I'm back from the gearbox plant. They load cast housings into machining fixtures with a chain hoist and want a four-axis SCARA robot arm to take over. Similar plants are asking, so we plan 300 a year.

**Work.** The load with gripper is 50 kg, reach is 1200 mm from the shoulder axis, and vertical stroke is 400 mm. Lowered, the tool shaft's end must get down to the mounting plane. The stations lie up to 115° either side of straight ahead, from 420 mm outwards. Loads have up to 2 kg·m² about the tool axis. Top speeds wanted are 200°/s at both arm joints, 650 mm/s in the lift and 500°/s in tool rotation. Fully loaded at full reach, 2 m/s within a second is enough.

**What it must fit.** The pedestals have four M12 threads on a 200 mm square. Their plate is 270 mm wide and runs 140 mm ahead of the square's centre and 220 mm behind it. The foot must not overhang it. A duct hangs 1300 mm above the plate. The installers' hoist takes 150 kg. The existing grippers clamp on a 25 mm shaft over 35 mm, and need 24 wires, on 15-pin and 9-pin D-sub connectors, and three 6 mm air lines at 0.5 MPa, all available up on the arm. The existing control cabinet supplies 200 V and 3.1 kW for all the drives together.

**Conditions.** The hall is dry. The load must not drop when power fails, and the robot must still know its position after a weekend switched off. If the control runs away, the arm must come to rest before it strikes its own base or cables. Changing some parts afterwards is acceptable.

**Cost.** We aim for a works cost of €9,000 without the cabinet.

## Design

**What 50 kg at 1200 mm asks of the joints**

I start with tilt, because both arm joints turn about vertical axes and gravity never loads their motors. Stretched out, the payload alone gives 50 × 9.81 × 1.2 = 589 N·m at the shoulder. I estimate 32 kg for the first arm, with its middle 0.25 m out, and 52 kg for the second arm with lift, at 0.98 m. That makes about 1170 N·m at rest. Lifting the load and 8 kg of sliding parts at 0.5 g adds 58 × 4.9 × 1.2 = 341, so about 1510 N·m. The elbow sees about 490 and 660 N·m.

This decides the reducers. A strain-wave unit small enough for the column would be light, but I expect it to allow only about 760 N·m of tilt. A two-stage cycloidal unit with its own paired bearings allows 2150 N·m at the shoulder and 1660 at the elbow, so neither joint needs further bearings. At the lift drive's 3040 N peak they would briefly see about 4130 and 1970 N·m, which rests on the supplier allowing twice the rating for a moment. With 4130 of 4300 N·m that is close, so the lift drive must be limited until he confirms it.

For torque, 50 kg at 1.2 m is 72 kg·m², and the arms bring that to about 130. I plan for 3 m/s² at the tool, which is 2.5 rad/s² and about 325 N·m. A 4 N·m servo through 81:1 at 80 % gives 259 N·m rated and 778 peak. The elbow's 2.39 N·m servo gives 155 and 464. That peak passes its reducer's rated 412 N·m, so the drive must be limited until the supplier confirms the short-term rating. At 235°/s both motors turn at 235 × 81 / 6 = 3170 rpm.

A 110 mm motor beside a 232 mm column would reach 226 mm from the axis and need a belt as well. I hang the motor inside, under the reducer: 42 mm of reducer, 22 mm of flange and 165 mm of motor below a seat at 369 mm. The elbow motor stands on its own axis. Driving the elbow by belt from the base would save about 2.3 kg at 0.6 m, under 1 kg·m² out of 130, and cost two more pulleys and a long belt.

With the elbow at a right angle, its 490 N·m twists the first arm, so that arm is a closed box 208 × 135 mm, 12 mm thick at top and bottom and 11 mm at the middle of its sides. A hub on each axis ties top and bottom together. I estimate 0.3 mm of sink at the tool from this arm, to be measured. The output screws press hard on the soft casting, so their heads sit on 4 mm steel rings.

**Getting the load down under a low duct**

Lifting the whole arm at the column would need (50 + 32 + 52) × 9.81 = 1315 N just to hold. Lifting only the tool shaft needs 58 × 9.81 = 569 N, so the lift sits at the nose.

A combined screw-and-spline shaft has fewer parts, but it couples lift to rotation, and nothing follows its lower end. I use a 25 mm hollow spline shaft, hung from a carriage on two size 20 rails, with a 25 × 20 ball screw beside it. Two 16 mm rods run down from the carriage to a tie plate that steadies the shaft near the tool. Lowered, the shaft's end stands 490 mm below its nut, where the shaft alone gives about 90 N/mm. The rods help with about 34 N/mm at the tie plate. The 150 N from accelerating the load then bends the end by about 1.3 mm, so the controller must slow the arm when the shaft is down.

A lift motor on top of the screw would end near 1317 mm, above the duct. It stands behind the tower instead, shaft down, and drives the screw through a 24:36 belt. Its rated force is 2.39 × 1.5 × 2π × 0.9 / 0.020 = 1010 N. At 750 mm/s the motor turns at 3375 rpm. Gravity asks 1.2 N·m of the motor brake, which holds 3.2. This is the only axis where power loss can drop anything, so it gets the only brake, which also helps the cost. At each end of the stroke two urethane buffers take 47 J, against an estimated 30 J from the loaded lift. A runaway drive at its peak adds (3040 + 569) × 0.008 = 29 J on the way down. That makes 59 J, so longer buffers are needed; the model lacks them.

For rotation, a hollow strain-wave unit of 50:1 turns the spline nut, and its 29 mm bore lets the shaft through. With the rods' help, the 150 N at the lowered shaft's end puts about 60 N·m of tilt on it, of the 258 it allows. At 200°/s and full reach the load pulls outwards with 50 × 1.2 × 3.49² = 731 N, which makes about 290 N·m, so with the shaft down the controller must limit speed too. Its torque is 39 N·m rated and 98 at peak, less than the motor could give, so the drive is limited to that. Full speed asks 5000 rpm of the motor.

**Leads past two turning joints**

The centres of both arm reducers are taken by motor shafts. Hollow units would let cables through, but they cost more and need offset motors. I take 14 leads up a cranked bracket behind the base and over in a 36 mm conduit that comes down on the elbow axis. The connector panel on the base and the user panel on the arm carry the same D-subs and air unions. A steel bridge on the arm casting holds the conduit, so the motor cover need not take its pull.

Multi-turn encoders keep count from a 3.6 V cell at 0.4 mA. The cell and its holder are not drawn; a usual 2.4 Ah cell lasts about 6000 hours.

**Castings, sheet and bar at 300 a year**

Die-casting tools for parts this size would not pay back at this volume. Base, bracket and both arms are sand-cast, with about 1° of draft where a flank needs it, then milled where something seats. On the foot's drafted top a 24 mm washer would lie 0.4 mm askew, on paint that creeps; the bolts would work loose and the loaded arm could tip. So their four seats are cut flat, 28 mm wide, from below through the bolt holes, and kept free of paint, which costs the base some more machining. The base is iron, since weight there costs no speed. The arms are A356 aluminium. The covers of tower and motors are 5052 sheet, laser-cut, rolled and welded, so they need no forming tools; the bracket's crowned cover is a 6063 extrusion. The lift's base, upright, carriage and top plate are milled from 6061. One rail lies against a shoulder and sets the direction. The other guides float until the moving parts have centred them.

**If the control runs away**

Steel pegs of 28 mm stand 40 mm deep in the arms. The shoulder's peg meets the base's top plate at 137.8°, beyond the working 128°. Peak torque presses there with 778 / 0.137 = 5.7 kN, which the peg takes unharmed. In a full-speed crash it bends. I estimate 4 mm used of the 12 mm left before the arm meets the bracket. If the elbow does not swing on, 130 × 4.1² / 2 = 1090 J at 80 to 125 kN take 9 to 14 mm, which can reach the bracket. The elbow must reach 139° for the 420 mm stations, and clears the bracket up to 143°. Its peg therefore stands 184 mm from the elbow axis and stops it at 141°, and the controller's limit is 139.5°. At 269 mm the peg would stop it only at 154.5°, and with the shoulder beyond about 74° the second arm could meet the bracket before that. Peak torque presses on this peg with 464 / 0.143 = 3.2 kN. The elbow's own full-speed crash, 230 J, bends it by about 3 mm or 1.2°, so the arm comes to rest at about 142.2°.

One case is beyond it. If the shoulder strikes its peg with the arm stretched and both joints at full speed, the second arm swings on at up to 12.7 rad/s. With 27 kg·m² about the elbow that is 27 × 12.7² / 2, about 2200 J if nothing brakes it. In the 5 mm up to 143° the peg takes 400 to 600 J at 80 to 125 kN.

**Building and opening it**

Each arm drive is built on the bench and goes into its casting as one unit. The first arm is screwed on from above, under a lid; the second is fixed from below, under another. The lift is also assembled on the bench, then lowered in. The loom goes in just before the covers, while the motors are still open. For service, the motor cover lifts clear without the tower, and comes right off once the loom is undone in the base and drawn out of the bracket; the connector panel draws out with its battery, and both cycloidal units can be flushed in place.

**Against the brief**

- Reach and stroke: met by layout, 1200 mm and 400 mm. Payload: 50 kg is met by calculation at rest and at 0.5 g; the lift's full peak is to be tested.
- Down to the mounting plane: met. The tip goes from 380 mm above to 20 mm below.
- Working arc: met, ±128°. Inner radius: met. It is 415 mm, with the elbow at its limit of 139.5°.
- Speeds: 235°/s, 750 mm/s and 600°/s by ratio. To be tested. Fully loaded with the shaft down the arm must turn slower; whether that suits the plant is still to be asked.
- 2 m/s in a second: about 220 N·m against 259 rated. To be tested.
- Load inertia: 39 / 2 = 19.5 rad/s² reaches 500°/s in 0.45 s. To be tested.
- Foot: met, holes on the 200 mm square, 122 mm ahead, 195 behind, 240 wide. Height: met, 1160 mm over the tower's screw heads. With the shoulder at 128° the conduit's ends stand closer together and its crown rises to about 1185 mm.
- Mass: I budget 124 kg and my estimate stands at 132. Both are under 150; to be weighed.
- Gripper seat: met, 43 mm free. Wires and air: met, 15 + 9 = 24 wires and three 6 mm tubes for 0.59 MPa.
- Supply: the motors' rated outputs add up to 1.2 + 0.75 + 0.75 + 0.4 = 3.1 kW, so with losses they cannot all run at full power at once. Whether the working cycle stays within the supply is to be tested.
- Load held on power loss: met by calculation at rest, 3.2 against 1.2 N·m. How far it runs on from full downward speed is to be tested. Position after a weekend: met by calculation, once the cell and its holder are in the parts list.
- Runaway stop: missed where the elbow swings on after the shoulder has struck its own peg at full speed. At worst 1600 to 1800 J are then left when the elbow passes 143°, and the second arm can strike the cable bracket. What takes them, a stronger stop or braking by the drive, must be worked out before release; the model has nothing for it yet. The shoulder's stop and the lift's buffers can fall short too and must be reworked with it. Elsewhere to be tested.
- Cost: not costed; the parts must be priced against the €9,000 before release. Sand castings, sheet covers without forming tools and a single brake serve it.

Some weak spots stay open. Shoulder and elbow can be pushed when power is off; I have yet to ask the plants if they need brakes there. On its one eye the robot hangs askew, so it is hoisted folded, strapped and with a second sling. The conduit's life in twist is unproven and needs an endurance test.

design.py (build123d, millimetres) builds the pieces and their assembly, and ends with product, the parts list, where each made piece names the folder of its shop programs. Its other words: bodies: what moves as one, the first standing still; joins: how the copies of a body hold; joints: a tree, each at 0 in the pose drawn; stops: copies that meet at the end of a range; couples: gears, screws, belts and cables; cables: drawn only; order: each copy with the way it comes from, and how far; show: about six seconds of the product at work; stands: false if it is held, hung or bolted down; mounted: what a wall, door or bench holds; yearly: how many are made in a year; spec: the ratings, loads, sizes and flows of such a product; drives: what moves each axis; tools: tool points with their payload; unit: two parts of one bought reducer or screw; tolerances: datums, sizes and fits that matter, by piece. Part 1 of 4:

FILE: design.py
"""Four-axis SCARA robot: 50 kg payload, 1200 mm reach, 400 mm stroke.

The shoulder axis stands on the origin and the arm is stretched out along -x, its quill raised.
Pieces of the second arm count from the elbow axis, those of the lift from the quill axis.
"""

import math
from dataclasses import dataclass
from functools import cache

from build123d import *


UP, DOWN, REAR = (0, 0, 1), (0, 0, -1), (1, 0, 0)
ON = (Align.CENTER, Align.CENTER, Align.MIN)
UNDER = (Align.CENTER, Align.CENTER, Align.MAX)
CUT = Mode.SUBTRACT
PITCH = {3: 0.5, 4: 0.7, 5: 0.8, 6: 1, 8: 1.25, 10: 1.5, 12: 1.75}  # ISO 261 coarse threads
CLEAR = {3: 3.4, 4: 4.5, 5: 5.5, 6: 6.6, 8: 9, 10: 11, 12: 14}  # ISO 273 clearance holes
SUNK = {4: (8, 4.5), 5: (9.5, 5.5), 6: (11, 6.5)}  # counterbores for ISO 4762 heads
LEAD_IN = 0.5  # chamfer on bores and spigots
SPIGOT_PLAY = 0.03  # off the diameter of a spigot in its H7 bore
SEAT_PLAY = 0.1  # on a bought reducer's diameter, where its seat is too wide to bore and is milled
DRAFT = 1  # degrees, on sand castings
WEB_R = 3  # in the corners inside them


def sin(degrees):
    return math.sin(math.radians(degrees))


def cos(degrees):
    return math.cos(math.radians(degrees))


def tan(degrees):
    return math.tan(math.radians(degrees))


def ring(d, count, z, start=0, x=0, y=0):
    """Points evenly spaced on a circle."""
    return [(x + d / 2 * cos(start + 360 * k / count), y + d / 2 * sin(start + 360 * k / count), z) for k in range(count)]


def both(*points):
    """Each point and its mirror image across the robot's middle plane."""
    return [(x, side * y, z) for x, y, z in points for side in (1, -1)]


@dataclass
class Holes:
    """Like holes: their mouths, the way out of the metal, and the depth of the full diameter or the thread."""

    note: str
    points: list
    out: tuple
    d: float
    depth: float
    kind: str = "drill"  # or "tap", "ream"
    blind: bool = False
    seat: tuple = (0, 0)  # counterbore: diameter, depth
    cone: float = 0  # diameter of a 90 degree countersink
    fine: float = 0  # pitch of a fine thread

    @property
    def pitch(self):
        return self.fine or PITCH[self.d]

    @property
    def core(self):
        return round(self.d - self.pitch + 0.01, 1)

    @property
    def drilled(self):
        return self.depth + (3 * self.pitch if self.blind and self.kind == "tap" else 0)

    def places(self, lift=0):
        """Where a screw's head bears, its z out of the hole."""
        return [Plane(Vector(p) + Vector(self.out) * (lift - self.seat[1]), z_dir=self.out).location for p in self.points]

    def threads(self):
        return [{"male": False, "d": self.d, "pitch": self.pitch, "from": list(p), "to": list(Vector(p) - Vector(self.out) * self.depth)} for p in self.points]


def drill(*tables):
    """Cuts these holes into the part that is being built."""
    for holes in tables:
        with Locations(*holes.places(holes.seat[1])):
            Cylinder(holes.d / 2, holes.depth, align=UNDER, mode=CUT)
            if holes.drilled > holes.depth:
                Cylinder(holes.core / 2, holes.drilled, align=UNDER, mode=CUT)
            if holes.seat[0]:
                Cylinder(holes.seat[0] / 2, holes.seat[1], align=UNDER, mode=CUT)
            if holes.cone:
                Cone(holes.d / 2, holes.cone / 2, (holes.cone - holes.d) / 2, align=UNDER, mode=CUT)


def section(*points, plane=Plane.XZ):
    """A closed outline, by default as (radius, z) for a turned piece."""
    with BuildSketch(plane) as sketch:
        Polygon(*points, align=None)
    return sketch.sketch


def tube(inside, outside, z0, z1):
    return section((inside / 2, z0), (outside / 2, z0), (outside / 2, z1), (inside / 2, z1))


def seat_bore(d, mouth, floor, x=0, y=0):
    """Cuts a bore with its lead-in, from the face at z = mouth to z = floor."""
    inward = math.copysign(LEAD_IN, floor - mouth)
    half = section((0, mouth), (d / 2 + LEAD_IN, mouth), (d / 2, mouth + inward), (d / 2, floor), (0, floor), plane=Plane((x, y, 0), REAR, (0, -1, 0)))
    revolve(half, Axis((x, y, 0), UP), mode=CUT)


def block(x0, x1, y0, y1, z0, z1, mode=Mode.ADD):
    with Locations(((x0 + x1) / 2, (y0 + y1) / 2, (z0 + z1) / 2)):
        Box(abs(x1 - x0), abs(y1 - y0), abs(z1 - z0), mode=mode)


def mark_outline(x, y, z):
    """A zero mark runs from this point out through the -y side."""
    with BuildSketch(Plane.XY.offset(z)) as notch:
        with Locations((x, y - MARK_RUN / 2)):
            SlotCenterToCenter(MARK_RUN, MARK_W, rotation=90)
    return notch.sketch


def wrapped(*circles):
    """The outline that a band takes round these circles (x, y, r), given counter-clockwise."""
    runs = []
    for (x0, y0, r0), (x1, y1, r1) in zip(circles, circles[1:] + circles[:1]):
        out = math.degrees(math.atan2(y1 - y0, x1 - x0) - math.acos((r0 - r1) / math.hypot(x1 - x0, y1 - y0)))
        runs.append(((x0 + r0 * cos(out), y0 + r0 * sin(out)), (x1 + r1 * cos(out), y1 + r1 * sin(out))))
    with BuildSketch() as sketch:
        with BuildLine():
            for (start, end), (onward, _) in zip(runs, runs[1:] + runs[:1]):
                TangentArc(end, onward, tangent=Line(start, end) % 1)
        make_face()
    return sketch.sketch


# ---------------------------------------------------------------- axes
LINK = 600
SHOULDER_RANGE, ELBOW_RANGE, ROLL_RANGE, STROKE = 128, 139.5, 360, 400
SHOULDER_STOP, ELBOW_STOP = 137.8, 141  # where the pegs meet; up to 143 the elbow clears the cable bracket
ARM1_Z, ARM2_Z = 398, 543  # undersides of the arms
MARK_W, MARK_H, MARK_RUN = 6, 10, 12  # notches that line up where shoulder and elbow are at zero


# ---------------------------------------------------------------- servo motors and reducers
@dataclass(frozen=True)
class Servo:
    frame: float
    length: float  # behind the face, with brake and encoder
    flange: float
    pilot: float
    pilot_h: float
    circle: float
    screw: int
    shaft: float
    shaft_l: float
    key: tuple  # width, length
    brake: float = 0

    @property
    def outlets(self):
        """Where the power and the encoder cable leave their plugs."""
        x = self.frame / 2 + PLUG_H
        return (x, 0, ENCODER_L + PLUG_L / 2 + 2 - self.length), (x, 0, ENCODER_L / 2 - self.length)


ENCODER_L, PLUG_H, PLUG_L = 24, 16, 20
SHOULDER_SERVO = Servo(110, 165, 12, 95, 5, 130, 8, 19, 55, (6, 25))  # 1.2 kW
ELBOW_SERVO = Servo(80, 94, 7, 70, 3, 90, 6, 19, 35, (6, 14))  # 750 W
LIFT_SERVO = Servo(80, 126, 7, 70, 3, 90, 6, 19, 35, (6, 25), brake=32)  # 750 W
ROLL_SERVO = Servo(60, 90, 6, 50, 3, 70, 5, 14, 30, (5, 20))  # 400 W
KEYWAY = {5: (3, 2.3), 6: (3.5, 2.8)}  # DIN 6885: depth in the shaft and in the hub
SHAFT_END = 6, 16  # thread in a motor shaft's end, and its depth


@dataclass(frozen=True)
class Reducer:
    """Its flange seats on z = 0, the output looks up and the input down."""

    size: int
    ratio: int
    rating: tuple  # torque, and the tilting moment that its main bearing allows, in N m
    flange: tuple  # diameter, thickness
    bolts: tuple  # circle, count, thread
    body: float
    depth: float  # of the body under the seat
    face: float  # height of the output face
    output: float
    output_bolts: tuple  # circle, count, thread, depth
    servo: Servo = None  # a hollow unit has none
    motor_flange: tuple = None  # spigot, thickness, screw circle, thread, bore of the O-ring
    proud: float = 4  # how far the output stands out of the housing
    port_side: int = 1  # the motor flange's grease port lies on this side in x

    @property
    def cup(self):
        return self.size * 2.54 / 2

    @property
    def motor_z(self):
        return -self.depth - self.motor_flange[1]

    @property
    def shaft_end(self):
        return self.motor_z + self.servo.shaft_l

    @property
    def hub_end(self):
        return self.shaft_end + HUB_LIP

    @property
    def pressure_ring(self):
        """Bore and outside of the steel ring under the output screws' heads."""
        circle, _, thread, _ = self.output_bolts
        width = CLEAR[thread] + 2 * RING_WEB
        return circle - width, circle + width

    @property
    def ring_seat(self):
        return self.pressure_ring[1] + 1

    @property
    def well(self):
        """The cored way to the output screws, through the first arm's hub."""
        return self.ring_seat + 2 * WEB_R + 1

    def flange_holes(self):
        circle, count, thread = self.bolts
        return Holes("Flange screws", ring(circle, count, self.flange[1], 180 / count), UP, CLEAR[thread], self.flange[1])

    def output_holes(self):
        circle, count, thread, depth = self.output_bolts
        return Holes("Output screws", ring(circle, count, self.face, 180 / count), UP, thread, depth, "tap")

    def input_points(self, z):
        """The motor flange's screws stand in pairs beside the motor's four sides."""
        return ring(self.motor_flange[2], 4, z, 12) + ring(self.motor_flange[2], 4, z, -12)

    def input_holes(self):
        if self.servo:
            return Holes("Motor flange screws", self.input_points(-self.depth), DOWN, self.motor_flange[3], 17, "tap")
        return Holes("Pulley screws", ring(HOLLOW_CIRCLE, 6, -HOLLOW_END), DOWN, 3, 4.5, "tap")


# Shoulder and elbow have two-stage cycloidal units, whose paired angular bearings carry the arms; their output screw patterns are assumed
# Stretched out with 50 kg the arms tilt the shoulder with 1170 N m and the elbow with 490; lifting at 0.5 g, with 1510 and 660;
# at the lift's peak force, with 4130 and 1970, where twice the rating is allowed for a moment
SHOULDER_GEAR = Reducer(80, 81, (784, 2150), (190, 16), (175, 16, 8), 160, 42, 32, 140, (104, 12, 10, 20), SHOULDER_SERVO, (126, 22, 147, 6, 130))
ELBOW_GEAR = Reducer(42, 81, (412, 1660), (159, 14), (147, 16, 6), 136, 32.5, 33, 118, (88, 12, 8, 16), ELBOW_SERVO, (102, 15, 123, 5, 106), port_side=-1)
ROLL_GEAR = Reducer(25, 50, (39, 258), (115, 9), (102, 12, 4), 90, 27.5, 21, 76, (57, 12, 4, 6), proud=1)  # strain wave
INPUT_GEAR_D = 33
HOLLOW_BORE, HOLLOW_D, HOLLOW_END, HOLLOW_CIRCLE = 29, 42, 33.5, 35.5  # the roll unit's shaft, at the input
HOLLOW_NOSE, HOLLOW_RECESS = (35, 1), (40, 2)  # its other end over the output face, and the recess round it
OUTPUT_PILOT, OUTPUT_BORE, OUTPUT_RING = 3, 35.6, 50  # the output stands this far into the arm
SPIGOT_H = 2.5
CORD, GROOVE_W, GROOVE_DEPTH = 2, 2.7, 1.55  # O-rings
SEAL_D, SEAL_W, SEAL_PRESS = 35, 7, 0.2  # ISO 6194
RETAINER_D, RETAINER_T, HUB_LIP = 30, 4, 3  # the washer clamps the input gear's lip to the shaft's end
# Each cycloidal unit is filled after mounting, and flushed in service, from below until grease shows at its open outlet on top; a tenth is drawn off again, for it to swell.
# Shoulder: nipple on the motor flange, behind the connector panel; plug under the upper lid. Elbow: nipple under the lower lid; plug on the motor flange, under the motor cover
PORT_THREAD, PORT_PITCH, PORT_DEPTH, PORT_WAY, PORT_OFFSET = 8, 1, 11, 3, 5.5  # the way runs on into the grease room; offset: from the motor's side
# The output screws, tightened to 38 and 24 kN, press with 430 MPa; a steel ring spreads that to under 180 on the casting
RING_T, RING_WEB = 4, 4.5
DOWEL_D, DOWEL_L, DOWEL_PRESS = 6, 20, 0.02
DOWEL_SLIP, DOWEL_POSITION = 0.03, 0.02  # play in the piece that is set down on two dowels; the zone that holds each hole, where both are round
STOP_DOWEL, STOP_DOWEL_PROUD = (12, 40), 16  # two hardened ones, 80 kN each, lead a peg's blow from the top plate into the casting

# ---------------------------------------------------------------- base
FOOT_FRONT, FOOT_W, FOOT_T, FOOT_R = -120, 240, 24, 16
FOOT_SQUARE = 200  # four M12 bolts on hardened ISO 7089 washers
FOOT_SEAT = 28, 1.5  # spot faces through the draft, cut from below through the bolt holes and kept free of paint
COLUMN_D, BOX_W, BOX_X, BASE_H, TOP_PLATE_T = 232, 126, 195, 369, 25
TOP_PLATE_EDGE, BOX_R, TOP_SEAM = 2, 5, 0.5  # a ring lies on the column, and the plate that stops the pegs on the box
TOP_RING_BORE = SHOULDER_GEAR.flange[0] + 0.5
BASE_WALL, BASE_REAR_WALL, DECK_T, FOOT_OPENING = 8, 10, 28, 170
TOP_WINDOW = 124, 180, 50  # from x, to x, width
PANEL_WINDOW = 70, 262, 82  # from z, to z, width
CABLE_HOLE_D, CABLE_HOLE_Z = 40, 316  # into the bracket
PANEL_Z, PANEL_W, PANEL_T = (62, 281), 108, 2
CABLE_PLATE_Z, CABLE_PLATE_W, CABLE_WINDOW = (94, 170), 80, (101, 166, 56)
PANEL_SCREWS = both(*[(BOX_X, 48, z) for z in (68, 170, 274)])
CABLE_PLATE_SCREWS = both(*[(BOX_X + PANEL_T, 35.5, z) for z in (100, 164)])
BASE_AIR = [(-25, z) for z in (245, 219, 193)]
BASE_DSUBS = {15: (26, 237), 9: (26, 195)}
POWER_SOCKET, SIGNAL_SOCKET, SOCKET_THREAD = (-12, 149), (12, 118), 22
TRAY_Z, TRAY_W, TRAY_REACH, TRAY_LEG = 76, 76, 76, 19  # battery tray
BEND_R = 2  # inside the bends of the steel panels
BOARD_SIZE, BOARD_T, BOARD_X, BOARD_HOLES, STANDOFF = (50, 74), 1.6, 145, (42, 66), (4.2, 8)
BOARD_PLUG, CELL_HOLDER, HOLDER_PEGS = (15, 16), (-6, 26), [(0, 23.25, 0), (-12, -23.25, 0)]  # the plug; an AA holder's plus pin and its two fixing holes
PANEL_EARTHS = {(182, -20): 90, (182, 2): 90, (182, 20): 270}  # the tray is the earth bar: a screw for each lead, and the turn of its terminal
BASE_EARTH, EARTH_SEAT = (118, -15), (16, 8)  # a milled seat beside the top window
CLINCH_HOLE = 5.4  # for a self-clinching nut M4
TOP_PLATE_SCREWS, TOP_RING_SCREWS = both((128, 52, 0), (184, 52, 0)), ring(220, 4, 0, 45)
STOP_DOWELS = both((156, 44, 0))
BRACKET_SCREWS = both((BOX_X, 30, 299), (BOX_X, 30, 332))

FOOT_BOLTS = Holes("Foot bolts", ring(FOOT_SQUARE * math.sqrt(2), 4, FOOT_T, 45), UP, CLEAR[12], FOOT_T, seat=FOOT_SEAT)
FOOT_DOWELS = Holes("Foot dowels", both((-102, 76, 0)), DOWN, 8, FOOT_T + 1, "ream")
BASE_TOP = [
    Holes("Reducer screws", [(x, y, BASE_H) for x, y, _ in SHOULDER_GEAR.flange_holes().points], UP, 8, 17, "tap", True),
    Holes("Top plate and ring screws", [(x, y, BASE_H) for x, y, _ in TOP_PLATE_SCREWS + TOP_RING_SCREWS], UP, 4, 12, "tap", True),
    Holes("Top plate dowels", [(x, y, BASE_H) for x, y, _ in STOP_DOWELS], UP, STOP_DOWEL[0] - DOWEL_PRESS, DECK_T, "ream"),
    Holes("Earth screw", [(*BASE_EARTH, BASE_H - EARTH_SEAT[1])], UP, 4, 10, "tap", True),
]
BASE_REAR = [
    Holes("Panel screws", PANEL_SCREWS, REAR, 4, BASE_REAR_WALL + 4, "tap"),
    Holes("Bracket screws", BRACKET_SCREWS, REAR, 6, BASE_REAR_WALL + 4, "tap"),
]
TOP_PLATE_HOLES, TOP_RING_HOLES = (Holes("Screws", [(x, y, TOP_PLATE_T) for x, y, _ in screws], UP, CLEAR[4], TOP_PLATE_T, seat=SUNK[4]) for screws in (TOP_PLATE_SCREWS, TOP_RING_SCREWS))
TOP_PLATE_DOWELS = Holes("Dowels", STOP_DOWELS, DOWN, STOP_DOWEL[0] + DOWEL_SLIP, STOP_DOWEL_PROUD + 1, "ream", True)
TOP_RING_MARK = 0, -COLUMN_D / 2, TOP_PLATE_T

# ---------------------------------------------------------------- cable bracket and conduit
BRACKET_W, BRACKET_KEEL_W, BRACKET_FOOT_W = 80, 36, 100
BRACKET_FOOT_Z, BRACKET_FOOT_X = (283, 348), 211  # its slanted face starts at this x
BRACKET_REAR, BRACKET_KNEE, BRACKET_SLOPE, BRACKET_TOP = 247, 574, 40, 697
BRACKET_KEEL = 196.5, 62, 624  # front of the upright, depth under the slanted rim, underside of the head
BRACKET_CREASE = 227, 25, 667  # the same for the crease in its sides
BRACKET_TIP, BRACKET_TIP_LEAN = 15, 19
BRACKET_CHIN = 18, 5  # the blend under the nose: at the keel, at the crease
CHANNEL_W, CHANNEL_KEEL_W, CHANNEL_ROOF = 54, 26, 685
CHANNEL_KEEL, CHANNEL_CREASE, CHANNEL_CHIN = (202.5, 56, 631), (222, 31, 659), (11, 5)
FOOT_POCKET = 206, 290, 341, 79  # floor x, from z, to z, width
CROWN_EDGE, CROWN_H, CROWN_SCREW_Y = 2.5, 8, 33.5  # section of the bracket's cover
CROWN_SEAT = 8, 6  # counterbore under the crown's top
CONDUIT_X, CONDUIT_D, CONDUIT_CROWN = 61, 36, 1137
GLAND_THREAD, GLAND_BORE, GLAND_H, GLAND_L, GLAND_RING = 36, 30, 40, 14, (66, 4)
LANES = (22.4, 0, (5, 5, 6, 5, 6, 6, 6, 6, 6, 5)), (8.4, 45, (3, 5, 4, 4))  # the leads in the conduit: circle, first angle, their diameters
LEADS = [(x, y, d) for circle, start, sizes in LANES for (x, y, _), d in zip(ring(circle, len(sizes), 0, start), sizes)]
LEAD_GRIP = 0.3  # each hole of a cable star is this much under its lead
STAR_H, BUSHING, RUBBER_PRESS = 14, (36, 43, 1.5), 0.4  # cable stars in the glands; bore and flange of the bushing in the foot
UPRIGHT_L = BRACKET_KNEE - BRACKET_FOOT_Z[1]
SLANT_L = (BRACKET_TOP - BRACKET_KNEE) / sin(BRACKET_SLOPE)
MITRE, COVER_BEVEL = (90 - BRACKET_SLOPE) / 2, 60  # where the covers meet; the lower one ends in the foot's slant
FOOT_RISE = Vector(BRACKET_REAR - BRACKET_FOOT_X, 0, BRACKET_FOOT_Z[1] - BRACKET_FOOT_Z[0])
LOWER_COVER = Plane((BRACKET_REAR, 0, BRACKET_FOOT_Z[1]), UP, (0, 1, 0)).location
UPPER_COVER = Plane((BRACKET_REAR, 0, BRACKET_KNEE), (-cos(BRACKET_SLOPE), 0, sin(BRACKET_SLOPE)), (0, 1, 0)).location
FOOT_COVER = Plane((BRACKET_FOOT_X, 0, BRACKET_FOOT_Z[0]), FOOT_RISE, (FOOT_RISE.Z, 0, -FOOT_RISE.X)).location
FOOT_COVER_SCREWS = both((9, 44.5, 0), (61, 44.5, 0))


def placed(place, points):
    return [tuple((place * Location(p)).position) for p in points]


def crown_holes(*along):
    return Holes("Screws", [(x, CROWN_H, side * CROWN_SCREW_Y) for x in along for side in (1, -1)], (0, 1, 0), CLEAR[4], CROWN_H, seat=CROWN_SEAT)


LOWER_COVER_HOLES, UPPER_COVER_HOLES = crown_holes(12, UPRIGHT_L - 20), crown_holes(SLANT_L - 24)
BRACKET_HOLES = {
    "upright": Holes("Cover screws", placed(LOWER_COVER, [(x, 0, z) for x, _, z in LOWER_COVER_HOLES.points]), REAR, 4, 10, "tap", True),
    "slant": Holes("Cover screws", placed(UPPER_COVER, [(x, 0, z) for x, _, z in UPPER_COVER_HOLES.points]), (sin(BRACKET_SLOPE), 0, cos(BRACKET_SLOPE)), 4, 10, "tap", True),
    "foot": Holes("Foot cover screws", placed(FOOT_COVER, FOOT_COVER_SCREWS), tuple(Plane(FOOT_COVER).z_dir), 4, 8, "tap", True),
    "base": Holes("Base screws", [(FOOT_POCKET[0], y, z) for _, y, z in BRACKET_SCREWS], REAR, CLEAR[6], FOOT_POCKET[0] - BOX_X),
    "gland": Holes("Conduit gland", [(CONDUIT_X, 0, BRACKET_TOP)], UP, GLAND_THREAD, BRACKET_TOP - CHANNEL_ROOF, "tap", fine=1.5),
}

# ---------------------------------------------------------------- first arm
ARM1_H, ARM1_W, ARM1_END = 135, 208, 105  # the casting runs this far past each axis
ARM1_FLAT, ARM1_EDGE = 88, (101, 10)  # half the flat top; where the bevel meets the bowed side
ARM1_WALL, ARM1_ROOM, ARM1_HAUNCH = 12, 93, 26  # top and bottom walls, half the room inside, corner fill
# A hub on each axis ties top and bottom walls, so that the reducers' tilt loads them in their planes. With 50 kg at full reach this arm lets the tool sink 0.3 mm
HUB_WALL, HUB_FLOOR, HUB_STEP = 10, 27, 2  # floor: from the arm's face to the pressure ring; the cast floor round that seat lies a step higher
HUB_GRIP = HUB_FLOOR - OUTPUT_PILOT
HUBS = (SHOULDER_GEAR, Location()), (ELBOW_GEAR, Location((-LINK, 0, ARM1_H), (0, 180, 0)))  # each on its reducer's face of the arm, z into the arm
CAP_EDGE, CAP_CROWN, CAP_FLOOR, CAP_NOTCH = 5, 12, 3, (80, 24, 6)  # notch: from y, height, corner
CAP_SCREW = 90, 14
LID_W, LID_R, LID_H, LID_DOME, LID_FLOOR, LID_SCREW, LID_NOTCH = 144, 5, 8, 1250, 2.5, 63, 12
EYE_X = -250  # hoisted with the elbow folded and strapped, and a second sling round the bracket's foot to keep it level
EYE_BOSS = 36, 22
PEG_D, PEG_H = 28, 23
PEG_SHANK, PEG_BOSS_D, PEG_RIB = 40, 50, 10  # it stands this deep in a bored and ribbed boss, at its full diameter; the stem only keeps it in
PEG_THREAD, PEG_PITCH, PEG_STEM, PEG_RELIEF, PEG_SOCKET = 20, 1.5, 15, (17.8, 2.5), (12, 10)  # relief: diameter, width; socket: across flats, depth
PEG_BOSS_H = PEG_SHANK + PEG_STEM + 1
ARM1_MARKS = (0, -95, 0), (-LINK, -95, ARM1_H)
ARM1_PEGS = both((-153, 35, 0))
LID_HOLES = Holes("Screws", ring(2 * LID_SCREW * math.sqrt(2), 4, LID_FLOOR, 45), UP, CLEAR[4], LID_FLOOR)
CAP_POINTS = [(side * CAP_SCREW[0], level * (ARM1_H / 2 - CAP_SCREW[1])) for side in (1, -1) for level in (1, -1)]
CAP_HOLES = Holes("Screws", [(u, v, CAP_FLOOR) for u, v in CAP_POINTS], UP, CLEAR[5], CAP_FLOOR)
ARM1_UNDER = [
    Holes("Shoulder output screws", [(x, y, OUTPUT_PILOT) for x, y, _ in SHOULDER_GEAR.output_holes().points], DOWN, CLEAR[10], HUB_GRIP),
    Holes("Shoulder dowel", [(SHOULDER_GEAR.output_bolts[0] / 2, 0, OUTPUT_PILOT)], DOWN, DOWEL_D, HUB_GRIP, "ream"),
    Holes("Shoulder grease outlet", [(0, 0, OUTPUT_PILOT)], DOWN, PORT_THREAD, HUB_GRIP, "tap", fine=PORT_PITCH),
    Holes("Lid screws", [(x - LINK, y, 0) for x, y, _ in LID_HOLES.points], DOWN, 4, ARM1_WALL + 1, "tap"),
    Holes("Stop pegs", [(x, y, PEG_SHANK) for x, y, _ in ARM1_PEGS], DOWN, PEG_THREAD, PEG_BOSS_H - PEG_SHANK, "tap", fine=PEG_PITCH),
]
ARM1_TOP = [
    Holes("Elbow output screws", [(x - LINK, y, ARM1_H - OUTPUT_PILOT) for x, y, _ in ELBOW_GEAR.output_holes().points], UP, CLEAR[8], HUB_GRIP),
    Holes("Elbow dowel", [(-LINK - ELBOW_GEAR.output_bolts[0] / 2, 0, ARM1_H - OUTPUT_PILOT)], UP, DOWEL_D, HUB_GRIP, "ream"),
    Holes("Elbow grease inlet", [(-LINK, 0, ARM1_H - OUTPUT_PILOT)], UP, PORT_THREAD, HUB_GRIP, "tap", fine=PORT_PITCH),
    Holes("Lid screws", [(x, y, ARM1_H) for x, y, _ in LID_HOLES.points], UP, 4, ARM1_WALL + 1, "tap"),
    Holes("Lifting eye", [(EYE_X, 0, ARM1_H)], UP, 12, EYE_BOSS[1], "tap"),
]
ARM1_ENDS = [Holes("End cap screws", [(x, u, ARM1_H / 2 + v) for u, v in CAP_POINTS], (way, 0, 0), 5, 12, "tap", True) for x, way in ((ARM1_END, 1), (-LINK - ARM1_END, -1))]

# ---------------------------------------------------------------- second arm and its covers
ARM2_NOSE, ARM2_TAIL = -675, 105
NOSE_R, SIDE_ANGLE = 86, 4
HIP_R, HIP_ANGLE, HIP_FLAT, TAIL_R = 500, 14, 3, 82  # the curves from the widest place to the tail
SEAM, LIP_H, COVER_H, TOWER_H = 102, 15, 241, 613
SHEET, COVER_TOP_T, SHEET_GAP = 2, 4, 0.3
COVER_OUT = SHEET + SHEET_GAP  # the motor cover laps over the tower, so that it lifts off alone
COVER_LAP, COVER_HORN = 12, 3  # the tower's back reaches down behind the cover's top, and that top round the tower's corners
LIP_STEP, LIP_STEP_R = -460, 8  # from here on the lip stands out to the motor cover
TOWER_SEAM, COVER_FRONT, TOWER_BACK, TOWER_R = -521, -462, -441, 10
KEEL, KEEL_W, KEEL_H = (-496, -100), 148, 7
ARM2_WALL, ARM2_FLOOR = 9, 8
ELBOW_SEAT = ARM1_Z + ARM1_H - OUTPUT_PILOT + ELBOW_GEAR.face - ARM2_Z
ELBOW_DECK, ELBOW_RELIEF = (-102, 40), 165  # front and top of the deck; room for the reducer's flange
ROLL_SEAT, ROLL_DECK, ROLL_RELIEF = 27, (-498, 43), 119
LIFT_SHELF, ROLL_SHELF, SHELF_T = 88, 93, 14  # shelves along the walls carry the lift, the motor plates and the user panel
SHELVES = (-578, -332, 59, LIFT_SHELF), (-313, -215, 59, ROLL_SHELF), (-90, 10, 78, ROLL_SHELF)  # from x, to x, from y, top
RIBS, RIB_T, RIB_H = (-400, -269, -184), 7, 42
ARM2_PEG, PEG_SPOT = -184, (32, 1.5)  # on the last rib
ARM2_PEG_Z = PEG_SPOT[1] - KEEL_H  # the mouth of the peg's bore
COVER_SCREW_Z = SEAM + 7
SEAM_SCREW_X, SEAM_SCREW_PITCH = -528, 115
SHELL_SCREWS = {"front": (-565, SEAM_SCREW_X), "rear": (-494, -470), "cover": (-445, -279, -114)}
SEAM_SCREW_Z = [COVER_SCREW_Z + SEAM_SCREW_PITCH * k for k in range(1, 5)]
USER_HOLES, USER_HOLE_Z, TAIL_PLUG_Z, TAIL_TAB_Z = (-506, -487), 64, 86, 221
TAIL_PAD_W = 11  # a pad runs down from the lip and is milled flush with it, to seat the screw in the tail
STRIP_W, STRIP_T, STRIP_Z = 28, 6, (SEAM + LIP_H + 2, 596)  # behind the tower's seams
TOWER_CAP_SCREWS = [(-663, 0)] + [(-455, side * 84) for side in (1, -1)]
USER_PANEL, USER_WINDOW = (-130, 94, 108, 8), (-114, 80, 82, 16)  # from x, to x, width, corner
USER_Z = COVER_H - COVER_TOP_T - PANEL_T  # its underside; the cover's top lies on it
USER_LEGS, USER_SPAN, USER_FOOT, USER_TAB = (-88, 8), 156, 23, (30, 26)  # its legs stand on the arm: from x, to x; the tab at the tail: width, height
USER_FEET = both((-76, 92, 0), (-4, 92, 0))
USER_PANEL_SCREWS = both((-120.5, 27, 0), (-20, 46.5, 0), (86, 24, 0))
USER_AIR = [(-98, y) for y in (-26, 0, 26)]
USER_DSUBS = {15: (46, 0), 9: (68, 0)}
LAMP, BUTTON, PILOT_THREAD, UNION_THREAD = (-66, 0), (-62, -28), 16, 14
DSUB = {15: (39.2, 33.3, 27.5), 9: (30.8, 25, 19.3)}  # IEC 60807-3: flange length, screw distance, length of the rear shell
DSUB_W, DSUB_FLANGE_T, DSUB_PLAY = 10.7, 1, 1.3
ARM2_EARTH = -225, 70

# ---------------------------------------------------------------- quill, from its axis
QUILL_D, QUILL_BORE, QUILL_TIP = 25, 14, -163  # tool end 25 h7
TOOL_FLAT, TOOL_CONE = (5, 30, 1), 4  # from the tip, length, depth: it clocks and keeps the tool, and is the roll's datum; a seat for a cone point
NUT_D, NUT_L, NUT_FLANGE, NUT_CIRCLE, NUT_PILOT = 42, 67, (62, 9), 52, 4  # ball spline nut, size 25; it ends 10 over the collar, for the buffers' travel
SPLINE_BALL, SPLINE_FROM = 4, -78
ADAPTER_T, ADAPTER_BORE, ADAPTER_SPIGOT = 12, 28, 1.5
ADAPTER_Z = ROLL_SEAT - ROLL_GEAR.face - ADAPTER_T
ROD_X, ROD_Y, ROD_D, ROD_SOCKET = 65, 48, 16, 30
# With the quill down, 3 m/s2 across 50 kg puts 170 N on each bush and under 60 N m on the roll unit; the controller slows the arm by payload and stroke
BUSH_D, BUSH_L, BUSH_FLANGE, BUSH_CIRCLE, BUSH_TURN = 28, 70, (48, 6), 38, 81  # long flanged ball bush 16
HOUSING_H, HOUSING_R, HOUSING_CORNER = 21, 65, (78, 58, 22)
HOUSING_BORE = NUT_D + 2
HOUSING_POCKET, HOUSING_FLOOR, HOUSING_BUSH_ROOM = 82, 4, (BUSH_FLANGE[0] + 2, BUSH_FLANGE[1] + 1)
HOUSING_SCREWS = both((26, 61.5, 0), (89, 16, 0))
TIE_Z, TIE_T, TIE_R, TIE_ROD_R, TIE_CORNER = -120, 21, 33, 15, (89, 55, 5)
TIE_SLIT, TIE_SCREW_X, TIE_SCREW_SEAT = 1.5, 83, 55
TIE_BEARING, TIE_BEARING_Z, TIE_CLIP = (25, 47, 12), 4, (49.5, 1.85)  # 6005 and its DIN 472 groove
TIE_PRESS = 0.015  # the quill is ground m5 under that bearing
COLLAR_D, COLLAR_H, COLLAR_SLIT, COLLAR_SCREW, COLLAR_TURN = 42, 15, 1.5, (16.5, 6), 200
ROD_POINTS = both((ROD_X, ROD_Y, 0))
BUSH_HOLES = Holes("Screws", ring(BUSH_CIRCLE, 4, -BUSH_FLANGE[1]), DOWN, CLEAR[4], BUSH_FLANGE[1], seat=(7.5, 4.1))
BUSHES = [Location(p, (0, 0, math.copysign(BUSH_TURN, p[1]))) for p in ROD_POINTS]
NUT_HOLES = Holes("Screws", ring(NUT_CIRCLE, 4, -NUT_FLANGE[1]), DOWN, CLEAR[5], NUT_FLANGE[1], seat=(9, 5.5))
ADAPTER_HOLES = [
    Holes("Output screws", [(x, y, 0) for x, y, _ in ROLL_GEAR.output_holes().points], DOWN, CLEAR[4], ADAPTER_T, seat=(7.5, 4.5)),
    Holes("Spline nut screws", ring(NUT_CIRCLE, 4, 0), DOWN, 5, ADAPTER_T, "tap"),
]
HOUSING_HOLES = [
    Holes("Screws", [(x, y, -HOUSING_H) for x, y, _ in HOUSING_SCREWS], DOWN, CLEAR[5], HOUSING_H, seat=SUNK[5]),
    Holes("Guide rods", [(x, y, -HOUSING_H) for x, y, _ in ROD_POINTS], DOWN, ROD_D + 1, HOUSING_H),
]
TIE_RODS = Holes("Guide rods", [(x, y, TIE_T) for x, y, _ in ROD_POINTS], UP, ROD_D, TIE_T, "ream")
TIE_MOUTH = ROD_Y + TIE_ROD_R
TIE_CLAMPS = [
    (Holes("Clamp screw", [(TIE_SCREW_X, side * TIE_MOUTH, TIE_T / 2)], (0, side, 0), CLEAR[5], TIE_ROD_R, seat=(SUNK[5][0], TIE_MOUTH - TIE_SCREW_SEAT)),
     Holes("Clamp thread", [(TIE_SCREW_X, side * ROD_Y, TIE_T / 2)], (0, side, 0), 5, 15, "tap", True))
    for side in (1, -1)
]
COLLAR_CLAMP = (
    Holes("Clamp screw", [(COLLAR_SCREW[0], COLLAR_D / 2, COLLAR_H / 2)], (0, 1, 0), CLEAR[4], COLLAR_D / 2, seat=(SUNK[4][0], COLLAR_D / 2 - COLLAR_SCREW[1])),
    Holes("Clamp thread", [(COLLAR_SCREW[0], 0, COLLAR_H / 2)], (0, 1, 0), 4, 16, "tap"),
)

# ---------------------------------------------------------------- lift, from the quill axis
# One rail, against its shoulder, is the datum. All else has FLOAT or a clearance hole, and is centred by what it guides before its screws are tightened:
# the second rail by the carriage, the ball nut by the screw (carriage down), the top plate by the screw (carriage up), lift base and rods by spline nut and bushes (carriage down)
FLOAT = 0.5
SCREW_X, SCREW_D, SCREW_LEAD = 72, 25, 20
BALL_NUT_D, BALL_NUT_L, BALL_NUT_FLANGE, BALL_NUT_CIRCLE = 47, 57, (74, 49, 12), 60  # flange: diameter, across flats, thickness
BALL_NUT_SINK, BALL_NUT_POCKET = 9, (50, 75, 10)  # its flange lies this deep in the carriage's top
THRUST, STEADY = (20, 42, 12), (15, 32, 9)  # 7004 in pairs, sealed on both sides and greased for life; 6002
THRUST_SHOULDER = 36
THRUST_SEAL_T, THRUST_SEAL_SINK = 1, 0.4  # each seal lies this far inside its bearing's face
SHIM = 30, 41.8, 0.3  # DIN 988, picked to the seat's depth so that the cap nips the pair's outer rings
THRUST_SEAT = 2 * THRUST[2] + SHIM[2]
BEARING_CAP, BEARING_CAP_CIRCLE = (64, 4), 53
LOCK_NUT = 32, 8
LIFT_BASE, LIFT_W, LIFT_NOSE_W, LIFT_BASE_T = (20, 172), 160, 150, 27
# Size 20 rails, tapped from below. A long block bears 350 N m of pitch; the payload asks 19 of each, and the drive's peak 110
RAIL_X, RAIL_Y, RAIL_W, RAIL_H, RAIL_L, RAIL_PITCH, RAIL_SCREWS = 143, 34, 20, 17.5, 510, 60, 8
BLOCK_H, BLOCK_W, BLOCK_L, BLOCK_BODY, BLOCK_FLANGE, BLOCK_HOLES = 30, 63, 92.2, (42, 4.6), (10, 65.2), (53, 40)  # body: width, gap under it; flange: thickness, length
BLOCK_WINDOW = 110, 144, 50, 6  # rails and blocks run into lift base and top plate: from x, to x, width, corner
UPRIGHT_X, UPRIGHT_FLANGE, RAIL_SHOULDER = (105, 155), 13, 2
CARRIAGE_T, CARRIAGE_R = 51, 33
# Two buffers at each end, 1470 N/mm together, take 47 J in the 8 mm that are free; the loaded lift brings 30 J at full speed
BUFFER_D, BUFFER_H, BUFFER_STUD, BUFFER_SEAT = 25, 20, (6, 8), (30, 4)
LOWER_BUFFERS, UPPER_BUFFERS = both((38, 37, 0)), both((92, 50, 0))
OVERRUN = 1  # from each end of the stroke to its buffers
TOP_T, TOP_INSET, TOP_WINDOW_D = 13, 6.5, 96
BUFFER_PROUD = BUFFER_H - BUFFER_SEAT[1]
LIFT_TOP = LIFT_SHELF + LIFT_BASE_T
CARRIAGE_Z = LIFT_TOP + BUFFER_PROUD + OVERRUN + STROKE
TOP_Z = CARRIAGE_Z + CARRIAGE_T + OVERRUN + BUFFER_PROUD
LIFT_H = TOP_Z - LIFT_TOP
CARRIAGE_BACK, CARRIAGE_W, TONGUE_W = RAIL_X - BLOCK_H, 2 * RAIL_Y + BLOCK_W, 2 * RAIL_Y - BLOCK_W
JOURNAL_Z = CARRIAGE_Z + CARRIAGE_T - 2 * THRUST[2]  # the quill's shoulder
QUILL_TOP = CARRIAGE_Z + CARRIAGE_T + LOCK_NUT[1] + 3
ROD_L = CARRIAGE_Z + ROD_SOCKET - TIE_Z
LIFT_SCREWS = both((40, 68, 0), (84, 68, 0), (164, 68, 0))
UPRIGHT_SCREWS, UPRIGHT_DOWELS = both((112, 73, 0), (144, 73, 0)), both((128, 73, 0))
# The dowel beside the datum rail places the upright; the other only turns it, in a slot across the flange's foot
DOWEL_ROOM, DOWEL_SLOT = DOWEL_L / 2 + 1, [UPRIGHT_DOWELS[1][0] + side * (DOWEL_D + DOWEL_SLIP) / 2 for side in (-1, 1)]  # depth of both; the slot's flanks in x
RAIL_HOLE_Z = [(LIFT_H - RAIL_PITCH * (RAIL_SCREWS - 1)) / 2 + RAIL_PITCH * k for k in range(RAIL_SCREWS)]


def at_z(points, z, dx=0):
    return [(x + dx, y, z) for x, y, _ in points]


CAP_SCREW_HOLES = Holes("Screws", ring(BEARING_CAP_CIRCLE, 4, BEARING_CAP[1], 45), UP, CLEAR[4], BEARING_CAP[1], cone=9)
BALL_NUT_HOLES = Holes("Screws", ring(BALL_NUT_CIRCLE, 2, -BALL_NUT_FLANGE[2], 60) + ring(BALL_NUT_CIRCLE, 2, -BALL_NUT_FLANGE[2], 120), DOWN, CLEAR[6], BALL_NUT_FLANGE[2])
BLOCK_SCREW_HOLES = Holes("Screws", both(*[(BLOCK_FLANGE[0] - BLOCK_H, BLOCK_HOLES[0] / 2, z * BLOCK_HOLES[1] / 2) for z in (1, -1)]), REAR, CLEAR[5], BLOCK_FLANGE[0])
RAIL_THREADS = Holes("Screws", [(0, 0, z) for z in RAIL_HOLE_Z], REAR, 6, 10, "tap")
LIFT_BASE_TOP = [
    Holes("Screws to the arm", at_z(LIFT_SCREWS, LIFT_BASE_T), UP, CLEAR[6], LIFT_BASE_T, seat=SUNK[6]),
    Holes("Dowels", at_z(UPRIGHT_DOWELS, LIFT_BASE_T), UP, DOWEL_D - DOWEL_PRESS, LIFT_BASE_T, "ream"),
    Holes("Guide rods", at_z(ROD_POINTS, LIFT_BASE_T), UP, ROD_D + 2, LIFT_BASE_T),
    Holes("Bearing cap screws", at_z(CAP_SCREW_HOLES.points, LIFT_BASE_T, SCREW_X), UP, 4, 10, "tap", True),
    Holes("Buffers", at_z(LOWER_BUFFERS, LIFT_BASE_T - BUFFER_SEAT[1]), UP, BUFFER_STUD[0], BUFFER_STUD[1] + 2, "tap", True),
]
LIFT_BASE_UNDER = Holes("Upright screws", UPRIGHT_SCREWS, DOWN, CLEAR[6], LIFT_BASE_T, seat=SUNK[6])
UPRIGHT_RAILS = Holes("Rail screws", both(*[(UPRIGHT_X[1], RAIL_Y, z) for z in RAIL_HOLE_Z]), REAR, CLEAR[6], UPRIGHT_X[1] - RAIL_X, seat=SUNK[6])
UPRIGHT_ENDS = [
    *[Holes("End screws", at_z(UPRIGHT_SCREWS, z), out, 6, 17, "tap", True) for z, out in ((0, DOWN), (LIFT_H, UP))],
    Holes("Dowel", UPRIGHT_DOWELS[:1], DOWN, DOWEL_D, DOWEL_ROOM, "ream", True),
]
CARRIAGE_TOP = [
    Holes("Guide rod screws", at_z(ROD_POINTS, CARRIAGE_T), UP, CLEAR[6], CARRIAGE_T - ROD_SOCKET, seat=SUNK[6]),
    Holes("Bearing cap screws", at_z(CAP_SCREW_HOLES.points, CARRIAGE_T), UP, 4, 10, "tap", True),
    Holes("Ball nut screws", at_z(BALL_NUT_HOLES.points, CARRIAGE_T - BALL_NUT_SINK, SCREW_X), UP, 6, 15, "tap", True),
]
CARRIAGE_REAR = Holes("Rail block screws", both(*[(CARRIAGE_BACK, RAIL_Y + y, CARRIAGE_T / 2 + z) for _, y, z in BLOCK_SCREW_HOLES.points]), REAR, 5, 11.5, "tap", True)
TOP_HOLES = [
    Holes("Upright screws", at_z(UPRIGHT_SCREWS, TOP_T), UP, CLEAR[6], TOP_T, seat=SUNK[6]),
    Holes("Buffers", at_z(UPPER_BUFFERS, TOP_T), UP, BUFFER_STUD[0], TOP_T - BUFFER_SEAT[1], "tap"),
    Holes("Tower cap screws", [(x + LINK, y, TOP_T) for x, y in TOWER_CAP_SCREWS], UP, 4, TOP_T, "tap"),
    Holes("Way to the guide rod screws", at_z(ROD_POINTS, TOP_T), UP, 13, TOP_T),
]
ROD_END = Holes("Screw", [(0, 0, ROD_L)], UP, 6, 16, "tap", True)

# ---------------------------------------------------------------- belt drives: HTD 5M, 15 wide
BELT_PITCH, BELT_W, PULLEY_W, PULLEY_RIM = 5, 15, 20, 1.5
PLATE_T, PLATE_W, PLATE_SCREW_Y, PLATE_SLOT, PLATE_HOOK = 6, 156, 67, 8, 6


@dataclass(frozen=True)
class Belt:
    teeth: int
    driven: int  # teeth of the pulley at the belt's origin
    driver: int  # teeth of the motor's pulley
    x: float  # of the driven pulley, from the elbow axis
    z: float  # lower face of both pulleys

    @property
    def radii(self):
        return self.driven * BELT_PITCH / math.tau, self.driver * BELT_PITCH / math.tau

    @property
    def centres(self):
        r1, r2 = self.radii
        half = (self.teeth * BELT_PITCH - math.pi * (r1 + r2)) / 4
        return half + math.sqrt(half**2 - (r1 - r2) ** 2 / 2)

    def point(self, s, h=0):
        """The point s along the loop, clockwise from where it leaves the driven pulley, and h outside the cords."""
        (r1, r2), c = self.radii, self.centres
        a = math.asin((r1 - r2) / c)
        run, wrap = c * math.cos(a), r2 * (math.pi - 2 * a)
        if s < run:
            return (r1 + h) * math.sin(a) + s * math.cos(a), (r1 + h) * math.cos(a) - s * math.sin(a)
        if s < run + wrap:
            t = math.pi / 2 - a - (s - run) / r2
            return c + (r2 + h) * math.cos(t), (r2 + h) * math.sin(t)
        s -= run + wrap
        if s < run:
            return c + (r2 + h) * math.sin(a) - s * math.cos(a), -(r2 + h) * math.cos(a) - s * math.sin(a)
        t = a - math.pi / 2 - (s - run) / r1
        return (r1 + h) * math.cos(t), (r1 + h) * math.sin(t)

    @property
    def phases(self):
        """The angle at which one of the belt's teeth lies in each pulley."""
        x1, y1 = self.point((self.teeth - 0.5) * BELT_PITCH)
        x2, y2 = self.point((self.centres // BELT_PITCH + 2.5) * BELT_PITCH)
        return math.degrees(math.atan2(y1, x1)), math.degrees(math.atan2(y2, x2 - self.centres))


# The shafts stand upright, so all four pulleys have two flanges. The lift belt runs inside the roll belt's loop;
# with its plate's screws out, the lift motor slides 18 mm toward the ball screw, which lets the belt over a flange
SCREW_HUB, MOTOR_HUB, SCREW_KEY, ROLL_BOSS = (29, 5), (32, 7), (6, 14), 3
LIFT_BELT = Belt(95, 36, 24, SCREW_X - LINK, LIFT_TOP - 2 * THRUST[2] - SCREW_HUB[1] - PULLEY_W)
ROLL_BELT = Belt(174, 44, 44, -LINK, ROLL_SEAT + HOLLOW_END + ROLL_BOSS)
LIFT_MOTOR_X, ROLL_MOTOR_X = LIFT_BELT.x + LIFT_BELT.centres, ROLL_BELT.x + ROLL_BELT.centres
PLATES = {LIFT_SERVO: (88, 24), ROLL_SERVO: (72, 22)}  # length, and x of the slots
SCREW_TAIL = LIFT_TOP - LIFT_BELT.z + LOCK_NUT[1] + 3  # the ball screw's lower journal

def plate_screws(servo, z, x=0):
    return both((x - PLATES[servo][1], PLATE_SCREW_Y, z), (x + PLATES[servo][1], PLATE_SCREW_Y, z))


def plate_threads(servo):
    return Holes("Motor screws", ring(servo.circle, 4, PLATE_T, 45), UP, servo.screw, PLATE_T, "tap")


def side_point(x, z, side=1, inset=0):
    """A point on the second arm's straight side, or so far inside it."""
    y = NOSE_R / cos(SIDE_ANGLE) + (x - ARM2_NOSE - NOSE_R) * tan(SIDE_ANGLE)
    return x + inset * sin(SIDE_ANGLE), side * (y - inset * cos(SIDE_ANGLE)), z


def side_holes(note, spots, d, depth, kind="drill", inset=0, cone=0):
    """The same holes (x, z) in both straight sides."""
    return [Holes(note, [side_point(x, z, side, inset) for x, z in spots], (-sin(SIDE_ANGLE), side * cos(SIDE_ANGLE), 0), d, depth, kind, cone=cone) for side in (1, -1)]


SHEET_SPOTS = {name: [(x, COVER_SCREW_Z) for x in xs] for name, xs in SHELL_SCREWS.items()}
SEAM_SPOTS = [(SEAM_SCREW_X, z) for z in SEAM_SCREW_Z]
LIP_INSET, COVER_LIP = SHEET + 0.05, SHEET + 0.05 - COVER_OUT  # each cover is open on one side and springs onto the lip
TAIL_SCREWS = [Holes("Tail screw", [(ARM2_TAIL + COVER_OUT, 0, z)], REAR, CLEAR[d], SHEET) for z, d in ((COVER_SCREW_Z, 5), (TAIL_TAB_Z, 4))]
ARM2_UNDER = [
    Holes("Elbow reducer screws", at_z(ELBOW_GEAR.flange_holes().points, ELBOW_SEAT), DOWN, ELBOW_GEAR.bolts[2], ELBOW_DECK[1] - ELBOW_SEAT, "tap"),
    Holes("Roll reducer screws", at_z(ROLL_GEAR.flange_holes().points, ROLL_SEAT, -LINK), DOWN, 4, ROLL_DECK[1] - ROLL_SEAT, "tap"),
    Holes("Ball bush screws", [p for bush in BUSHES for p in at_z(placed(bush, BUSH_HOLES.points), 0, -LINK)], DOWN, 4, 12, "tap", True),
    Holes("Nose housing screws", at_z(HOUSING_SCREWS, 0, -LINK), DOWN, 5, 12, "tap", True),
    Holes("Stop peg", [(ARM2_PEG, 0, ARM2_PEG_Z + PEG_SHANK)], DOWN, PEG_THREAD, PEG_BOSS_H - PEG_SHANK, "tap", fine=PEG_PITCH),
]
ARM2_TOP = [
    Holes("Lift screws", at_z(LIFT_SCREWS, LIFT_SHELF, -LINK), UP, 6, SHELF_T, "tap"),
    Holes("Lift motor plate screws", plate_screws(LIFT_SERVO, LIFT_SHELF, LIFT_MOTOR_X), UP, 6, SHELF_T, "tap"),
    Holes("Roll motor plate screws", plate_screws(ROLL_SERVO, ROLL_SHELF, ROLL_MOTOR_X), UP, 6, SHELF_T, "tap"),
    Holes("User panel's feet", at_z(USER_FEET, ROLL_SHELF), UP, 5, SHELF_T, "tap"),
    Holes("Earth screw", [(*ARM2_EARTH, ROLL_SHELF)], UP, 4, SHELF_T, "tap"),
]
TAIL_PLUG = Holes("Fixing hole for the user", [(ARM2_TAIL - COVER_LIP, 0, TAIL_PLUG_Z)], REAR, 5, ARM2_WALL + 1, "tap")
ARM2_SIDES = [
    *side_holes("Tower screws", SHEET_SPOTS["front"] + SHEET_SPOTS["rear"], 5, ARM2_WALL - LIP_INSET, "tap", LIP_INSET),
    *side_holes("Cover screws", SHEET_SPOTS["cover"], 5, ARM2_WALL - COVER_LIP, "tap", COVER_LIP),
    Holes("Tail screw", [(ARM2_TAIL - COVER_LIP, 0, COVER_SCREW_Z)], REAR, 5, ARM2_WALL - COVER_LIP, "tap"),
    *side_holes("Fixing holes for the user", [(x, USER_HOLE_Z) for x in USER_HOLES], 4, ARM2_WALL + 1, "tap", (SEAM - USER_HOLE_Z) * tan(DRAFT), cone=4 + LEAD_IN),
    TAIL_PLUG,
]
ARM2_CLAMPS = Holes("Clamping holes", both(*[(x, 45, -KEEL_H) for x in (-465, -335, -135)]), DOWN, CLEAR[8], ARM2_FLOOR, cone=CLEAR[8] + 2 * LEAD_IN)  # bolt it down for machining, and stay as drains
ARM2_MARK = 0, -118, 0
STRIP_HOLES = Holes("Seam screws", [(SEAM_SCREW_X - TOWER_SEAM, z - STRIP_Z[0], STRIP_T) for z in SEAM_SCREW_Z], UP, 5, STRIP_T, "tap")
USER_NUTS = [
    Holes("Clinch nuts", at_z(USER_PANEL_SCREWS, PANEL_T), UP, CLINCH_HOLE, PANEL_T),
    Holes("Clinch nut", [(ARM2_TAIL - COVER_LIP, 0, TAIL_TAB_Z - USER_Z)], REAR, CLINCH_HOLE, PANEL_T),
]
USER_FOOT_HOLES = Holes("Screws", at_z(USER_FEET, ROLL_SHELF + PANEL_T - USER_Z), UP, CLEAR[5], PANEL_T)


# ================================================================ base
def base_plan(wall=0, rear=BOX_X):
    """The round column with the box behind it."""
    with BuildSketch() as plan:
        Circle(COLUMN_D / 2 - wall)
        Rectangle(rear, BOX_W - 2 * wall, align=(Align.MIN, Align.CENTER))
        fillet([v for v in plan.vertices() if 1 < v.X < COLUMN_D / 2 and abs(v.Y) > 1], 6 + wall)
        fillet(plan.vertices().group_by(Axis.X)[-1], BOX_R if wall or rear == BOX_X else 2 * BOX_R)
    return plan.sketch


@cache
def base_outside():
    """The casting, before it is faced underneath and on top. It parts on its middle plane."""
    lean, over = FOOT_W / 2 * tan(DRAFT), 12
    with BuildPart() as base:
        with BuildSketch(Plane.XY.offset(-over)) as foot:
            Polygon((FOOT_FRONT - lean, 0), (FOOT_FRONT, -FOOT_W / 2), (BOX_X + over, -FOOT_W / 2), (BOX_X + over, FOOT_W / 2), (FOOT_FRONT, FOOT_W / 2), align=None)
            fillet([v for v in foot.vertices() if v.X < 0 and abs(v.Y) > 1], FOOT_R)
        extrude(amount=FOOT_T + 2 * over)
        ridge = section((-FOOT_W, FOOT_T - 1.5 * lean), (0, FOOT_T + lean / 2), (FOOT_W, FOOT_T - 1.5 * lean), (FOOT_W, 2 * FOOT_T), (-FOOT_W, 2 * FOOT_T), plane=Plane.YZ)
        extrude(ridge, amount=FOOT_W, both=True, mode=CUT)
        extrude(base_plan(rear=BOX_X + 4), amount=BASE_H + over)
        fillet([e for e in base.edges(Select.NEW) if e.bounding_box().max.Z < FOOT_T + lean], 4)
        block(BOX_X, 2 * BOX_X, -FOOT_W, FOOT_W, -over, 2 * BASE_H, CUT)
        with BuildSketch(Plane.XY.offset(-over)):  # the foot's rear corners
            with Locations((BOX_X, 0)):
                Rectangle(2 * FOOT_R, FOOT_W + 2)
            with Locations((BOX_X - FOOT_W / 2, 0)):
                RectangleRounded(FOOT_W, FOOT_W, FOOT_R, mode=CUT)
        extrude(amount=over + FOOT_T + 1, mode=CUT)
    return base.part


@cache
def base_core(stock=0):
    """The room in the base, with its openings drawn out to where the core is held."""
    with BuildPart() as core:
        with BuildSketch(Plane.XY.offset(FOOT_T)):
            add(base_plan(BASE_WALL, BOX_X - BASE_REAR_WALL))
        extrude(amount=BASE_H - DECK_T - FOOT_T)
        fillet(core.edges().group_by(Axis.Z)[0] + core.edges().group_by(Axis.Z)[-1], 3)
        with Locations((0, 0, FOOT_T)):
            Cylinder(FOOT_OPENING / 2, FOOT_T + 6, align=UNDER)
        with Locations((0, 0, BASE_H - DECK_T)):
            Cylinder(SHOULDER_GEAR.body / 2 - stock, DECK_T + 6, align=ON)
        with BuildSketch(Plane.XY.offset(BASE_H - DECK_T)):
            with Locations(((TOP_WINDOW[0] + TOP_WINDOW[1]) / 2, 0)):
                RectangleRounded(TOP_WINDOW[1] - TOP_WINDOW[0], TOP_WINDOW[2], 10)
        extrude(amount=DECK_T + 6)
        with BuildSketch(Plane.YZ.offset(BOX_X - BASE_REAR_WALL)):
            with Locations((0, (PANEL_WINDOW[0] + PANEL_WINDOW[1]) / 2)):
                RectangleRounded(PANEL_WINDOW[2], PANEL_WINDOW[1] - PANEL_WINDOW[0], 4)
            with Locations((0, CABLE_HOLE_Z)):
                Circle(CABLE_HOLE_D / 2 + 2)  # stays clear of the harness if the core shifts
        extrude(amount=BASE_REAR_WALL + 6)
    return core.part


def make_base():
    with BuildPart() as base:
        add(base_outside())
        block(-FOOT_W, FOOT_W, -FOOT_W, FOOT_W, 0, BASE_H, Mode.INTERSECT)
        add(base_core(), mode=CUT)
        seat_bore(SHOULDER_GEAR.body + SEAT_PLAY, BASE_H, BASE_H - DECK_T)
        with Locations((*BASE_EARTH, BASE_H)):
            Cylinder(EARTH_SEAT[0] / 2, EARTH_SEAT[1], align=UNDER, mode=CUT)
        drill(FOOT_BOLTS, FOOT_DOWELS, *BASE_TOP, *BASE_REAR)
    return base.part


def top_plate_outline():
    with BuildSketch() as outline:
        Rectangle(BOX_X, BOX_W, align=(Align.MIN, Align.CENTER))
        Circle(COLUMN_D / 2 + TOP_SEAM, mode=CUT)
        fillet(outline.vertices().group_by(Axis.X)[-1], BOX_R)
    return outline.sketch


def make_base_top_plate():
    with BuildPart() as plate:
        extrude(top_plate_outline(), amount=TOP_PLATE_T)
        chamfer(plate.edges().group_by(Axis.Z)[-1], TOP_PLATE_EDGE)
        drill(TOP_PLATE_HOLES, TOP_PLATE_DOWELS)
    return plate.part


def make_base_top_ring():
    with BuildPart() as guard:
        Cylinder(COLUMN_D / 2, TOP_PLATE_T, align=ON)
        chamfer(guard.edges().group_by(Axis.Z)[-1], TOP_PLATE_EDGE)
        seat_bore(TOP_RING_BORE, TOP_PLATE_T, 0)
        extrude(mark_outline(*TOP_RING_MARK), amount=MARK_H, dir=DOWN, mode=CUT)
        drill(TOP_RING_HOLES)
    return guard.part


def dsub_screws(pins, at, turn):
    return ring(DSUB[pins][1], 2, 0, turn, *at)


def dsub_cutouts(sockets):
    """Cut-outs for D-sub sockets that lie along y."""
    with BuildSketch() as cutouts:
        for pins, at in sockets.items():
            with Locations(at):
                RectangleRounded(DSUB_W + DSUB_PLAY, DSUB[pins][2] + DSUB_PLAY, 1)
    return cutouts.sketch


def dsub_holes(sockets):
    return Holes("Jack posts", at_z([p for pins, at in sockets.items() for p in dsub_screws(pins, at, 90)], PANEL_T), UP, 3.2, PANEL_T)


def connector_panel_blank():
    """Seen from behind the robot: x across, y up from the floor."""
    with BuildSketch() as blank:
        with Locations((0, sum(PANEL_Z) / 2)):
            RectangleRounded(PANEL_W, PANEL_Z[1] - PANEL_Z[0], 3)
        with Locations((0, (CABLE_WINDOW[0] + CABLE_WINDOW[1]) / 2)):
            RectangleRounded(CABLE_WINDOW[2], CABLE_WINDOW[1] - CABLE_WINDOW[0], 4, mode=CUT)
        with Locations(*[(y, z) for _, y, z in PANEL_SCREWS]):
            Circle(CLEAR[4] / 2, mode=CUT)
        with Locations(*BASE_AIR):
            Circle(UNION_THREAD / 2 + 0.2, mode=CUT)
        add(dsub_cutouts(BASE_DSUBS), mode=CUT)
    return blank.sketch


PANEL_HOLES = [Holes("Clinch nuts", [(y, z, PANEL_T) for _, y, z in CABLE_PLATE_SCREWS], UP, CLINCH_HOLE, PANEL_T), dsub_holes(BASE_DSUBS)]


def make_connector_panel():
    with BuildPart() as panel:
        extrude(connector_panel_blank(), amount=PANEL_T)
        drill(*PANEL_HOLES)
    return panel.part
